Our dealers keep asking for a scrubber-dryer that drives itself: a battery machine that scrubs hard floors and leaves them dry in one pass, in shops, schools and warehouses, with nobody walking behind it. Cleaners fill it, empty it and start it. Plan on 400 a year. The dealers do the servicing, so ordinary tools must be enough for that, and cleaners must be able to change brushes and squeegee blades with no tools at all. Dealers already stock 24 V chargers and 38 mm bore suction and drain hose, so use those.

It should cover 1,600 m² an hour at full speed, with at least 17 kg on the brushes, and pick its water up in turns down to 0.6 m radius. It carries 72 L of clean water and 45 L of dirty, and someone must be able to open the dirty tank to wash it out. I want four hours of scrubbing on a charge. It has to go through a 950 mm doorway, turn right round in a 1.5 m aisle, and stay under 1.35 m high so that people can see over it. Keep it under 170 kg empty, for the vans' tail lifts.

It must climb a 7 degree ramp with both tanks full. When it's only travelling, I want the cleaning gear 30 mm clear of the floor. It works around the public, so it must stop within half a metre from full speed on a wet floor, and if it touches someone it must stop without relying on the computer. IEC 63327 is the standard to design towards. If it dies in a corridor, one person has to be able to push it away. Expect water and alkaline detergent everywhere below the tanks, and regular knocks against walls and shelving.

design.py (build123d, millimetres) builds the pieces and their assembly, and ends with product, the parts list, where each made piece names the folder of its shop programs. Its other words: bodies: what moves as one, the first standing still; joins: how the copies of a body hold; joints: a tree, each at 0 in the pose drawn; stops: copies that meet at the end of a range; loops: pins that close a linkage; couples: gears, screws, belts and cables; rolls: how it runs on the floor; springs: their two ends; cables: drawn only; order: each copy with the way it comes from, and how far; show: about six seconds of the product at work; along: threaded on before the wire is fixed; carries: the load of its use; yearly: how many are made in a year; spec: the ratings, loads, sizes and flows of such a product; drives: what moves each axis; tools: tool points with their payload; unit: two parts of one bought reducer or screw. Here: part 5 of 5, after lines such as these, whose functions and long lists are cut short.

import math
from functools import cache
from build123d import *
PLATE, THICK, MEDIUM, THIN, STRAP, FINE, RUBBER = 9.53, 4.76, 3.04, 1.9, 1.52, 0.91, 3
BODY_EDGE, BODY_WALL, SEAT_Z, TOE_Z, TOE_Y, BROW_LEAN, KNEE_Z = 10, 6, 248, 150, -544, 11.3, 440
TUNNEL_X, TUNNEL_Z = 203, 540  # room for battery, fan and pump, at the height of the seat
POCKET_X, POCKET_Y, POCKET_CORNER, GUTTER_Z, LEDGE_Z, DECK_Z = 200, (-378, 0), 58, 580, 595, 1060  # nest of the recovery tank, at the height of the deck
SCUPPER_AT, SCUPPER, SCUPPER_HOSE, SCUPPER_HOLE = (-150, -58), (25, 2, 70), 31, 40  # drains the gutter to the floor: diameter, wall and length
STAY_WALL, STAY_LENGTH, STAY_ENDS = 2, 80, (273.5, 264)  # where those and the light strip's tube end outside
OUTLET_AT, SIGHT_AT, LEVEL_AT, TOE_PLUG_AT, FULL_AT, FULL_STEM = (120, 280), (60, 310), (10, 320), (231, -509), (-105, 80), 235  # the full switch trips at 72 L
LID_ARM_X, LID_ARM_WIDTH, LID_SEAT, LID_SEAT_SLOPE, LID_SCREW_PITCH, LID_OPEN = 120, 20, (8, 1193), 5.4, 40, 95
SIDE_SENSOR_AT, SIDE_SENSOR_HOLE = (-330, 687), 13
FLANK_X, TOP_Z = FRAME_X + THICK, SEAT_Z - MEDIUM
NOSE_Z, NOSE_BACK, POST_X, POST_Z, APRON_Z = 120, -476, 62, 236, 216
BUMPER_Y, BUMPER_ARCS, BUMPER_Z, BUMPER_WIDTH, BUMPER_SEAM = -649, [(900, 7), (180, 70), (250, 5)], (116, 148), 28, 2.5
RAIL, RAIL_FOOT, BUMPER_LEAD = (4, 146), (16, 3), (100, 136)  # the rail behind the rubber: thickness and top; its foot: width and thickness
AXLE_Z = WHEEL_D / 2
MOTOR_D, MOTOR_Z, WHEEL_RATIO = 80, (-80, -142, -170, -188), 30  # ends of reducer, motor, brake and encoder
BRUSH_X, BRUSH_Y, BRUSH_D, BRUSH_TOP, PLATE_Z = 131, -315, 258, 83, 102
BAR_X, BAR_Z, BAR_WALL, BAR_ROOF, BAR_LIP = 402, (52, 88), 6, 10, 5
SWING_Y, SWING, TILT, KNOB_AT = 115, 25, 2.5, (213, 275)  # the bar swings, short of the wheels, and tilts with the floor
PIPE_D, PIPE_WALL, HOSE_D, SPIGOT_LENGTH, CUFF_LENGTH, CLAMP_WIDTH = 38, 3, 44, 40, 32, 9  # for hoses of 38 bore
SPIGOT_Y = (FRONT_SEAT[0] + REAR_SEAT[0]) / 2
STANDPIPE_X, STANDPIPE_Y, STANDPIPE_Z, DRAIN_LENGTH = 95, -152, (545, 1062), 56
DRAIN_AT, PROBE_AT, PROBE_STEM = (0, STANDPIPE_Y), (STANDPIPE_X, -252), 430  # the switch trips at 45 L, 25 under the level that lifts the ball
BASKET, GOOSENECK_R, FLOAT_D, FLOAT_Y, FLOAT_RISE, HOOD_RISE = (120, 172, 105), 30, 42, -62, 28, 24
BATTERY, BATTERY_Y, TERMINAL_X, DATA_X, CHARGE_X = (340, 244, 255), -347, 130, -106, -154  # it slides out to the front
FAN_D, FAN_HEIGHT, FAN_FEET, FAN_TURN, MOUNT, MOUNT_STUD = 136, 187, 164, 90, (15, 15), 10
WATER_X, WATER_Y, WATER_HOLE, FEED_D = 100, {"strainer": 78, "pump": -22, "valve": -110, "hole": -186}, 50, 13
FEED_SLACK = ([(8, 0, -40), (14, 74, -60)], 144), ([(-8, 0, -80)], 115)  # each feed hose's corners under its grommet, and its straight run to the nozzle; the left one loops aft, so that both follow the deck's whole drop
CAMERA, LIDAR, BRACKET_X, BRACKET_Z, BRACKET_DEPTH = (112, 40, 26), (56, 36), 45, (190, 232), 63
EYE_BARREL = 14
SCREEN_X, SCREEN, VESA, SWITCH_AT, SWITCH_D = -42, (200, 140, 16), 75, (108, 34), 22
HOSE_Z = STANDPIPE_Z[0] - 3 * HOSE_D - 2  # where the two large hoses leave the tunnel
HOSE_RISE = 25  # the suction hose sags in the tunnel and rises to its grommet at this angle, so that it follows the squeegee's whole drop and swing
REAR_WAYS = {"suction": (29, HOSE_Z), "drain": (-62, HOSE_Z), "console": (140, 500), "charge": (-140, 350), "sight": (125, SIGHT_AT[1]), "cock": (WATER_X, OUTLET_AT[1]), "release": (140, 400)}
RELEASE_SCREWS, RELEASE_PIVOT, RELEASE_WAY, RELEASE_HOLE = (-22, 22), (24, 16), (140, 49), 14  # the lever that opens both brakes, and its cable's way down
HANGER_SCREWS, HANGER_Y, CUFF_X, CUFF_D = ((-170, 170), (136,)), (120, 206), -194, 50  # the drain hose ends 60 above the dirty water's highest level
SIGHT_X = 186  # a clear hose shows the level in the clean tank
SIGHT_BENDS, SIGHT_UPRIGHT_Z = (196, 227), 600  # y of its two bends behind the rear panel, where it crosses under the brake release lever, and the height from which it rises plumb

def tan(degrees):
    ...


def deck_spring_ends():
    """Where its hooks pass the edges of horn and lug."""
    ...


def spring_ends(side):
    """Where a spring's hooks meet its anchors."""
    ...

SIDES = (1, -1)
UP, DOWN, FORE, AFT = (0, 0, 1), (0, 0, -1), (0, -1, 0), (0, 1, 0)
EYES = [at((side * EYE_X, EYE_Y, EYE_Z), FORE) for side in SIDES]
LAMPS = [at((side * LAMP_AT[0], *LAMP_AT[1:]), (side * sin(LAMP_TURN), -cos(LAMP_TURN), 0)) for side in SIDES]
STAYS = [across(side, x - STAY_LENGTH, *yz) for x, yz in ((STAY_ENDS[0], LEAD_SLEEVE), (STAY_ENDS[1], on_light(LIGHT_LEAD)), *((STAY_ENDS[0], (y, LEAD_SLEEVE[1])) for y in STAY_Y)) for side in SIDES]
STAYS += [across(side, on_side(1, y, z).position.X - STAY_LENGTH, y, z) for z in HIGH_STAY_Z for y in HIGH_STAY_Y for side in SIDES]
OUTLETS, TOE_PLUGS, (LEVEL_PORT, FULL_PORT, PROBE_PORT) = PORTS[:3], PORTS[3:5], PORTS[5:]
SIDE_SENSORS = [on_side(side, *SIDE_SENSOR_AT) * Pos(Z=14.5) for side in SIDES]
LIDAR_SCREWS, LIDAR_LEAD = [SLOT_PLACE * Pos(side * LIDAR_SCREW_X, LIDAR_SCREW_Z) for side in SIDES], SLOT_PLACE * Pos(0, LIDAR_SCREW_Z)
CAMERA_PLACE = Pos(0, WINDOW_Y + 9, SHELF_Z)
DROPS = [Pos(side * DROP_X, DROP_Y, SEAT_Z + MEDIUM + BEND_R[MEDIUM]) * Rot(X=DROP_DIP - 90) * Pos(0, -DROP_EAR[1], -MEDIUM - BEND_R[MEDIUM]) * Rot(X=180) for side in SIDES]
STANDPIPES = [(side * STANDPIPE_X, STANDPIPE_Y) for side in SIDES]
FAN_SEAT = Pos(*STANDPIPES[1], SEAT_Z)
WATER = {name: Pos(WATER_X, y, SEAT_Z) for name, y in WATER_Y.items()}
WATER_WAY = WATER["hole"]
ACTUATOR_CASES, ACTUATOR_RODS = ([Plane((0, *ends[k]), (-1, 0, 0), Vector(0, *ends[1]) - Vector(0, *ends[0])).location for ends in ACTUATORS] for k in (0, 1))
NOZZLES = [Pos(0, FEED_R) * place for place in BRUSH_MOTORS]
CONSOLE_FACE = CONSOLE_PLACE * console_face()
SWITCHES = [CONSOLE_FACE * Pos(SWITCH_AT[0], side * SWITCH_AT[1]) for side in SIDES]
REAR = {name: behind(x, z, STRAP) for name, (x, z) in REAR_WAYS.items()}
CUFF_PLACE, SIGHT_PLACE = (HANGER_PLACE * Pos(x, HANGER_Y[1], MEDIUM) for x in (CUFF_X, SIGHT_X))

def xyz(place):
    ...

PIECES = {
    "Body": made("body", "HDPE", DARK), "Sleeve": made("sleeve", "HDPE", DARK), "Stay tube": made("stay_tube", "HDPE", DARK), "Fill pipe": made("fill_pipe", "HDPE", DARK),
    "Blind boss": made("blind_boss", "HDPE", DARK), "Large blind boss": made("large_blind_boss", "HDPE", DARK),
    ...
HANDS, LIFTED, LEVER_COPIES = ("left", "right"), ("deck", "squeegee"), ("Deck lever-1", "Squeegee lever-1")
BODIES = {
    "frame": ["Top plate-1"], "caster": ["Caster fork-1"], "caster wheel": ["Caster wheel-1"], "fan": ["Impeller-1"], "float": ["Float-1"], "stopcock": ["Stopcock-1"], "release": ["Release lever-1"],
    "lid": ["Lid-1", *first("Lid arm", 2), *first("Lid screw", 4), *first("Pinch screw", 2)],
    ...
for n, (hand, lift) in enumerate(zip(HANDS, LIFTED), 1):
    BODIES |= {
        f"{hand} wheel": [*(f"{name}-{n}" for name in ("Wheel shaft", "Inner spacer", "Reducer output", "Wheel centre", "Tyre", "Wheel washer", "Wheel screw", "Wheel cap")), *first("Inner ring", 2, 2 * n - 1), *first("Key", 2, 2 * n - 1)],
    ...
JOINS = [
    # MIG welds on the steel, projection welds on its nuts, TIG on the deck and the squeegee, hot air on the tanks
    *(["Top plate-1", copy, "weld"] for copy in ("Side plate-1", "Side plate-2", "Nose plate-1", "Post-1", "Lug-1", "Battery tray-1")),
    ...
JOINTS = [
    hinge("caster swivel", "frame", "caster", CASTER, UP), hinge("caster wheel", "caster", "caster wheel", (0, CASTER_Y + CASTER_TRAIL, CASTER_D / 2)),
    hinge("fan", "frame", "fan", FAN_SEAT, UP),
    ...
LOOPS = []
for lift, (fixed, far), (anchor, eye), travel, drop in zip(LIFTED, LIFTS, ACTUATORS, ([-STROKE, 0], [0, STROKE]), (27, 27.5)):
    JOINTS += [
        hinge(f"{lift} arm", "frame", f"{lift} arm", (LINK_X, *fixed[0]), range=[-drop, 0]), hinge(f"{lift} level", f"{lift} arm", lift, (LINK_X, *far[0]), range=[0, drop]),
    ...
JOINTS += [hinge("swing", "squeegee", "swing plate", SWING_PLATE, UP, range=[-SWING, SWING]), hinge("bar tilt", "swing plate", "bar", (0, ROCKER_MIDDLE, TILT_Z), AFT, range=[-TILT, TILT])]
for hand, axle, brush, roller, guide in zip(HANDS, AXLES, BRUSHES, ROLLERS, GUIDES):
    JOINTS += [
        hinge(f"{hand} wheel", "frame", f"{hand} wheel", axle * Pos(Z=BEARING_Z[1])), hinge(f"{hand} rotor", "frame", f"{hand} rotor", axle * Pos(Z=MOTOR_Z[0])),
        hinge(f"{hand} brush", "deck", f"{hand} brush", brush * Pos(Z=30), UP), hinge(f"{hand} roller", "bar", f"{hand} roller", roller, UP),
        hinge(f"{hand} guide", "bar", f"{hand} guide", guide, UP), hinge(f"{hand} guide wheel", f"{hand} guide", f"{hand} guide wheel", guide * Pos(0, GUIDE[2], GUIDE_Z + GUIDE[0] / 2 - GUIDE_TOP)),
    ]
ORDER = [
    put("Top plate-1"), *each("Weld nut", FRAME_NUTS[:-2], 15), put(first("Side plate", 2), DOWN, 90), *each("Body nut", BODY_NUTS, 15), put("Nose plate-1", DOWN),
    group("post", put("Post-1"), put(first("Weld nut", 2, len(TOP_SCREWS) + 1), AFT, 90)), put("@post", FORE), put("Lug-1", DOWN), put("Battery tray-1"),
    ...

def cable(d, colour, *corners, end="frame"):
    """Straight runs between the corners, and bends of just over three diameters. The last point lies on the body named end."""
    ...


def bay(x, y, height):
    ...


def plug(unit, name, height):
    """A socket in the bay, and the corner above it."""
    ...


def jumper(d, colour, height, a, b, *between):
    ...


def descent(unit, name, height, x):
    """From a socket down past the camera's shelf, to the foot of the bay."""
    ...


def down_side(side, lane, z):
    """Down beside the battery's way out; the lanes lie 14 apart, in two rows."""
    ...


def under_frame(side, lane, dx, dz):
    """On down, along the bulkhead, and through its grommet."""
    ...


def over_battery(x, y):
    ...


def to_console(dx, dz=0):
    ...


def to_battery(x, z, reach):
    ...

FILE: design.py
def sensor_leads(side, **others):
    """One side's sensors and lights. Each has a lead of its own with an M8 plug, and one trunk joins their hub to the board."""
    k, x = SIDES.index(side), side * 186
    hub, stay, sensor, light = f"{HANDS[k]} hub", STAYS[k].position, SIDE_SENSORS[k], STAYS[k + 2]
    tails = {
        "eye": (bay(side * 165, 20, 50), bay(side * 165, 188, 50), EYES[k] * Pos(Z=-EYE_BARREL - 18), EYES[k] * Pos(Z=-EYE_BARREL - 4)),
        "strip": ((side * 171, -560, 530), light * Pos(Z=-13), light * Pos(Z=STAY_LENGTH + 0.3)),
        "side": ((x, -560, 500), (x, -490, stay.Z), (side * 180, stay.Y, stay.Z), (side * 283, stay.Y, stay.Z), sensor * Pos(0, -30, -8), sensor * Pos(0, -SIDE_SENSOR_HOLE / 2, -8)),
        "lamp": ((side * 176, -578, 500), LAMPS[k] * Pos(Z=-50), LAMPS[k] * Pos(Z=-32)), **others}
    trunk = jumper(6, "grey", 56, ("board", HANDS[k]), (hub, "board"), *([(20, 262)] if side < 0 else []), (side * 176, 262), (side * 176, 20))
    return [trunk, *(cable(4, "grey", *plug(hub, name, 44), *tail) for name, tail in tails.items())]


# Supply rails
#   12 V, converter 10 A behind the 7.5 A branch fuse, ahead of the contactor: computer, screen, lidar, control board, safety relay, sensors and lights. The board makes its own 3.3 V.
#   Converter and cleaning driver have their minus at the battery, and the wheel driver's is looped on from the latter.
#   The key switch's second pole enables the converter, so that nothing drains a parked robot.
# Loads
#   Wheel driver: two wheel motors (12.5 A each, 35 A peak), their brakes and encoders, by one hybrid cable each (3 x 2.5 mm2, a pair for the brake, three for the encoder).
#   Cleaning driver, each output with its own fuse: two brush motors (6 A, 2 x 1 mm2), fan (17 A, 2 x 2.5 mm2), two actuators with end switches, pump and valve.
#   Computer: lidar (Ethernet), camera and screen (USB), control board (serial). Control board: both drivers and the battery (CAN), contactor coil, and through the two hubs the lamps,
#   light strips, ultrasonic sensors and level switches.
# Stopping
#   The safety relay watches both contacts of the stop button, the key switch, the bumper by its end resistor, both drop sensors, and the switch of the brake release. A broken or shorted lead trips it too.
#   Without the controller it opens the coil's loop and the wheel driver's safe torque off: all motors stop and the brakes set. It closes again only if the contactor's mirror contact has shown that open.
BATTERY_FACE, ROOF_Z = BATTERY_Y - BATTERY[1] / 2 - 12, TUNNEL_Z - 14
FEED_Z, BRUSH_LEAD_Z, STATOR_X, TAB_X = OUTLET_AT[1], PLATE_Z + MEDIUM + 96, FLANK_X + MOTOR_Z[1] + 14, FLANK_X + MOTOR_Z[2] + 11
HOSE_CREST = HOSE_Z + 3 * HOSE_D * (tan(45 + HOSE_RISE / 2) - 1)
HOSE_DIP = HOSE_CREST - math.dist(STANDPIPES[0], (0, SPIGOT_Y)) * tan(HOSE_RISE)
CABLES = [
    cable(7.5, "red", *descent("fuse", "in", 66, -TERMINAL_X), *to_battery(-TERMINAL_X, 50, 85)),
    cable(7.5, "black", *descent("cleaning driver", "minus", 71, 85), *to_battery(TERMINAL_X, 50, 90)),
    cable(4, "black", *descent("converter", "minus", 55, 114), *to_battery(TERMINAL_X, 44, 65)),
    cable(4, "grey", *descent("wheel driver", "battery", 62, DATA_X), *to_battery(DATA_X, 50, 70)),
    jumper(7.5, "red", 79, ("fuse", "out"), ("contactor", "in")), jumper(7.5, "red", 79, ("contactor", "wheel"), ("wheel driver", "plus")),
    jumper(7.5, "red", 79, ("contactor", "cleaning"), ("cleaning driver", "plus")), jumper(7.5, "black", 71, ("cleaning driver", "return"), ("wheel driver", "minus")),
    jumper(4, "red", 55, ("fuse", "branch"), ("converter", "in"), (-50, 42), (50, 42)), jumper(4, "red", 70, ("converter", "computer"), ("computer", "supply"), (10, 150)),
    jumper(4, "red", 60, ("converter", "board"), ("board", "supply"), (20, 150)), jumper(3, "grey", 66, ("board", "coil"), ("contactor", "coil"), (0, 255)),
    jumper(4, "grey", 64, ("board", "bus"), ("wheel driver", "bus"), (10, 260)), jumper(4, "grey", 82, ("wheel driver", "link"), ("cleaning driver", "link")), jumper(4, "grey", 70, ("board", "computer"), ("computer", "board")),
    # Safety relay
    jumper(4, "yellow", 50, ("board", "safety"), ("safety relay", "board"), (182, 255), (182, 70)), jumper(3, "yellow", 65, ("safety relay", "mirror"), ("contactor", "mirror")),
    jumper(4, "yellow", 60, ("safety relay", "off"), ("wheel driver", "off"), (50, 125)),
    cable(5, "yellow", *plug("safety relay", "console", 52), bay(140, -65, 52), *over_battery(130, -220), *to_console(-1, 3), SWITCHES[0] * Pos(Z=-52), SWITCHES[0] * Pos(Z=-32)),
    cable(3, "yellow", *plug("safety relay", "release", 48), bay(104, -65, 48), *over_battery(152, -20), (144, 110, REAR_WAYS["release"][1]), REAR["release"] * Pos(-4, 0, -14)),
    cable(4, "yellow", *plug("safety relay", "edge", 50), bay(150, -65, 50), *down_side(1, 5, 190), (BUMPER_LEAD[0], -570, BUMPER_LEAD[1]), (BUMPER_LEAD[0], BUMPER_Y + 2, BUMPER_LEAD[1])),
    *(cable(4, "yellow", *plug("safety relay", f"{hand} drop", 48), bay(x, -65, 48), *down_side(side, 3, 330), sensor * Pos(Z=-52), sensor * Pos(Z=-32)) for hand, side, x, sensor in zip(HANDS, SIDES, (120, 88), DROPS)),
    cable(3, "yellow", SWITCHES[1] * Pos(Z=-32), SWITCHES[1] * Pos(Z=-43), SWITCHES[0] * Pos(7, 0, -43), SWITCHES[0] * Pos(7, 0, -28)),
    # Motors
    *(cable(12, "orange", *descent("wheel driver", hand, 84, x), *under_frame(side, 1, -side * 6, 7), (side * STATOR_X, -420, 228), (side * STATOR_X, -130, 228), (side * STATOR_X, -130, AXLE_Z), (side * STATOR_X, -MOTOR_D / 2 - 12, AXLE_Z))
      for hand, side, x in zip(HANDS, SIDES, (-68, -84))),
    *(cable(6, "black", *descent("cleaning driver", hand, 66, x), *under_frame(side, 0, side * 8, 0), (side * 160, -445, 175), (side * BRUSH_X, -400, BRUSH_LEAD_Z), (side * BRUSH_X, BRUSH_Y - 48, BRUSH_LEAD_Z), end="deck")
      for hand, side, x in zip(HANDS, SIDES, (97, 70))),
    *(cable(4, "black", *descent("cleaning driver", "lifts", 60, 106 + dx), *under_frame(-1, lane, dx, -9), (-78 + dx, -430, 200), case * Pos(78 - dx, 0, 33), case * Pos(52, 0, 33), end=f"{lift} actuator")
      for lift, case, dx, lane in zip(LIFTED, ACTUATOR_CASES, (3, -3), (2, 5))),
    cable(9, "black", *descent("cleaning driver", "fan", 75, 122), *over_battery(60, -280), (48, -195, ROOF_Z), (48, -195, 363), (48, -35, 363), (-STANDPIPE_X, -35, 363), FAN_SEAT * Pos(0, FAN_D / 2 + 8, MOUNT[1] + 100)),
    cable(4, "black", *descent("cleaning driver", "water", 62, 134), *over_battery(72, -205), (72, -205, 345), WATER["pump"] * Pos(-100, 0, 97), WATER["pump"] * Pos(-100, 0, 61)),
    cable(4, "black", *descent("cleaning driver", "water", 62, 140), *over_battery(80, -205), (80, -205, 352), WATER["valve"] * Pos(Z=104), WATER["valve"] * Pos(Z=78)),
    cable(12, "black", *to_battery(CHARGE_X, 85, 45)[::-1], (-172, BATTERY_FACE - 45, ROOF_Z - 6), (-177, 10, ROOF_Z - 6), REAR["charge"] * Pos(Z=-114), REAR["charge"] * Pos(Z=-32)),
    # Computer and console
    cable(5, "blue", *descent("computer", "lidar", 73, -96), *down_side(-1, 4, POST_Z + 6), (-40, -540, POST_Z + 6), LIDAR_LEAD * Pos(Z=-33), LIDAR_LEAD * Pos(Z=11)),
    cable(4, "black", *plug("computer", "camera", 70), bay(-45, 45, 62), CAMERA_PLACE * Pos(-45, CAMERA[2] + 20, 24), CAMERA_PLACE * Pos(-45, CAMERA[2], 24)),
    cable(6, "black", *descent("computer", "screen", 78, -74), *over_battery(140, -220), *to_console(4.8), CONSOLE_FACE * Pos(SCREEN_X, 0, -32), CONSOLE_FACE * Pos(SCREEN_X, 0)),
    cable(3, "black", *descent("converter", "enable", 54, 127), *over_battery(124, -220), *to_console(-4.5, -2), SWITCHES[1] * Pos(7, 0, -46), SWITCHES[1] * Pos(7, 0, -28)),
    *sensor_leads(1, level=(*over_battery(104, -320), PROBE_PORT * Pos(Z=66), PROBE_PORT * Pos(Z=12))),
    *sensor_leads(-1, level=((-182, -570, 500), (-186, -490, 390), (-186, -20, 390), LEVEL_PORT * Pos(Z=40), LEVEL_PORT * Pos(Z=12)),
                  full=(*over_battery(-50, 0), FULL_PORT * Pos(Z=36), FULL_PORT * Pos(Z=12))),
    # Brake release: the sheath bears on the left brake's lever and the wire runs on to the right one, so that one pull draws both open
    cable(5, "black", REAR["release"] * Pos(Z=-14), (*RELEASE_WAY, REAR_WAYS["release"][1]), (*RELEASE_WAY, AXLE_Z), (TAB_X, RELEASE_WAY[1], AXLE_Z)),
    cable(2, "grey", *((side * TAB_X, RELEASE_WAY[1], AXLE_Z) for side in SIDES)),
    # Water: tank, cock, strainer, pump, valve, brushes. Sight hose and drain: to their hanger. Scupper: to the floor, ahead of the squeegee. Suction: squeegee to the recovery tank
    *(cable(FEED_D, "white", outlet * Pos(Z=25), (WATER_X + side * 41, OUTLET_AT[0], FEED_Z)) for side, outlet in zip(SIDES, OUTLETS)),
    cable(FEED_D, "white", (WATER_X, WATER_Y["strainer"] - 41, FEED_Z), (WATER_X, WATER_Y["pump"] + 48, FEED_Z)),
    cable(FEED_D, "white", (WATER_X, WATER_Y["pump"] - 48, FEED_Z), (WATER_X, WATER_Y["valve"] + 34, FEED_Z)),
    *(cable(FEED_D, "white", WATER["valve"] * Pos(side * 8, -34, FEED_Z - SEAT_Z), WATER_WAY * Pos(side * 8, 0, FEED_Z - SEAT_Z), *(WATER_WAY * Pos(*p) for p in corners), nozzle * Pos(0, run, 15), nozzle * Pos(0, 26, 15), end="deck")
      for side, nozzle, (corners, run) in zip(SIDES, NOZZLES, FEED_SLACK)),
    cable(FEED_D, "clear", OUTLETS[2] * Pos(Z=25), (REAR_WAYS["sight"][0], *SIGHT_AT), (REAR_WAYS["sight"][0], SIGHT_BENDS[0], SIGHT_AT[1]), (SIGHT_X, SIGHT_BENDS[1], SIGHT_AT[1]),
          (SIGHT_X, HANGER_Y[1], SIGHT_UPRIGHT_Z), SIGHT_PLACE * Pos(Z=30)),
    cable(SCUPPER_HOSE, "black", (*SCUPPER_AT, GUTTER_Z - SCUPPER[2]), (*SCUPPER_AT, AXLE_Z - MOTOR_D / 2)),
    cable(HOSE_D, "black", (*STANDPIPES[0], STANDPIPE_Z[0]), (*STANDPIPES[0], HOSE_DIP), (0, SPIGOT_Y, HOSE_CREST), (0, SPIGOT_Y, BAR_Z[1] + SPIGOT_LENGTH), end="bar"),
    cable(HOSE_D, "black", (*DRAIN_AT, STANDPIPE_Z[0]), (*DRAIN_AT, HOSE_Z), (-88, 295, HOSE_Z), (-130, 295, 620), (CUFF_X, HANGER_Y[1], 800), CUFF_PLACE * Pos(Z=-25)),
]

product = {
    "name": "Autonomous floor scrubber-dryer", "yearly": 400, "pieces": PIECES, "bodies": BODIES, "joins": JOINS, "joints": JOINTS, "loops": LOOPS,
    "stops": [*({"joint": "swing", "at": side * SWING, "between": ["Rocker-1", f"Carrier ear-{n}"]} for side, n in zip(SIDES, (2, 1))),
              *({"joint": "bar tilt", "at": side * TILT, "between": ["Rocker-1", "Tilt lug-1"]} for side in SIDES),
              {"joint": "lid", "at": LID_OPEN, "between": ["Lid arm-1", "Body-1"]}, {"joint": "brake release", "at": 90, "between": ["Release lever-1", "Release base-1"]}],
    "couples": [{"follows": f"{hand} rotor", "drive": f"{hand} wheel", "ratio": WHEEL_RATIO, "between": [f"Wheel rotor-{n}", f"Reducer output-{n}"], "unit": True} for n, hand in enumerate(HANDS, 1)],
    "drives": [
        *({"joint": f"{hand} wheel", "by": [f"Wheel stator-{n}", f"Wheel rotor-{n}"], "rated": 26, "peak": 65, "speed": 560, "brake": True} for n, hand in enumerate(HANDS, 1)),
        *({"joint": f"{hand} brush", "by": [f"Brush motor-{n}", f"Brush spindle-{n}"], "rated": 4.5, "peak": 12, "speed": 1620} for n, hand in enumerate(HANDS, 1)),
        *({"joint": f"{lift} lift", "by": [f"Actuator-{n}", f"Actuator rod-{n}"], "rated": 750, "peak": 1000, "speed": 5, "brake": True} for n, lift in enumerate(LIFTED, 1)),  # brake: the self-locking screw
        {"joint": "fan", "by": ["Fan-1", "Impeller-1"], "rated": 0.2, "peak": 0.4, "speed": 96000},
    ],
    "rolls": {"along": list(FORE), "wheels": [["left wheel", "Tyre-1"], ["right wheel", "Tyre-2"], ["caster wheel", "Caster wheel-1"]]},
    "springs": [{"copy": f"Spring-{n}", "from": ["squeegee", xyz(a)], "to": ["swing plate", xyz(b)]} for n, (a, b) in enumerate(map(spring_ends, SIDES), 1)]
    + [{"copy": "Deck spring-1", "from": ["deck arm", xyz(a)], "to": ["frame", xyz(b)]} for a, b in [deck_spring_ends()]],
    "cables": CABLES, "order": ORDER,
    "carries": [{"on": ["Body-1"], "newtons": 1150}], "tools": [{"on": "Body-1", "at": [0, -130, LEDGE_Z], "payload_kg": 117}],  # 72 L of clean and 45 L of dirty water
    "show": [
        {"light": True, "seconds": 0.3}, {"move": {"deck lift": -13.6, "squeegee lift": 13.6}, "seconds": 1.2},
        {"move": {"roll": 500, "left brush": 1080, "right brush": -1080, "fan": 3600, "swing": 18}, "seconds": 1.6, "steady": True},
        {"move": {"roll": 1000, "left brush": 2160, "right brush": -2160, "fan": 7200, "swing": -14}, "seconds": 1.6, "steady": True},
        {"move": {"deck lift": 0, "squeegee lift": 0, "swing": 0}, "seconds": 1}, {"move": {"lid": 80}, "seconds": 1}, {"move": {"lid": 0}, "seconds": 0.8},
    ],
    "spec": {"size": [1000, 840, 1200], "grams": 150000, "volts": 24, "watts": 1200, "run_hours": 4,
             "flows": [{"of": "air", "bar": 0.18, "in": [*STANDPIPES[0], STANDPIPE_Z[0] + 5], "out": xyz(FAN_SEAT), "open": {"float": 0}, "shut": {"float": FLOAT_RISE}, "bore": 15},
                       {"of": "water", "bar": 0.05, "in": [WATER_X + 36, OUTLET_AT[0], FEED_Z], "out": [WATER_X, WATER_Y["strainer"] - 36, FEED_Z], "open": {"stopcock": 0}, "shut": {"stopcock": 90}, "bore": 5}]},
}
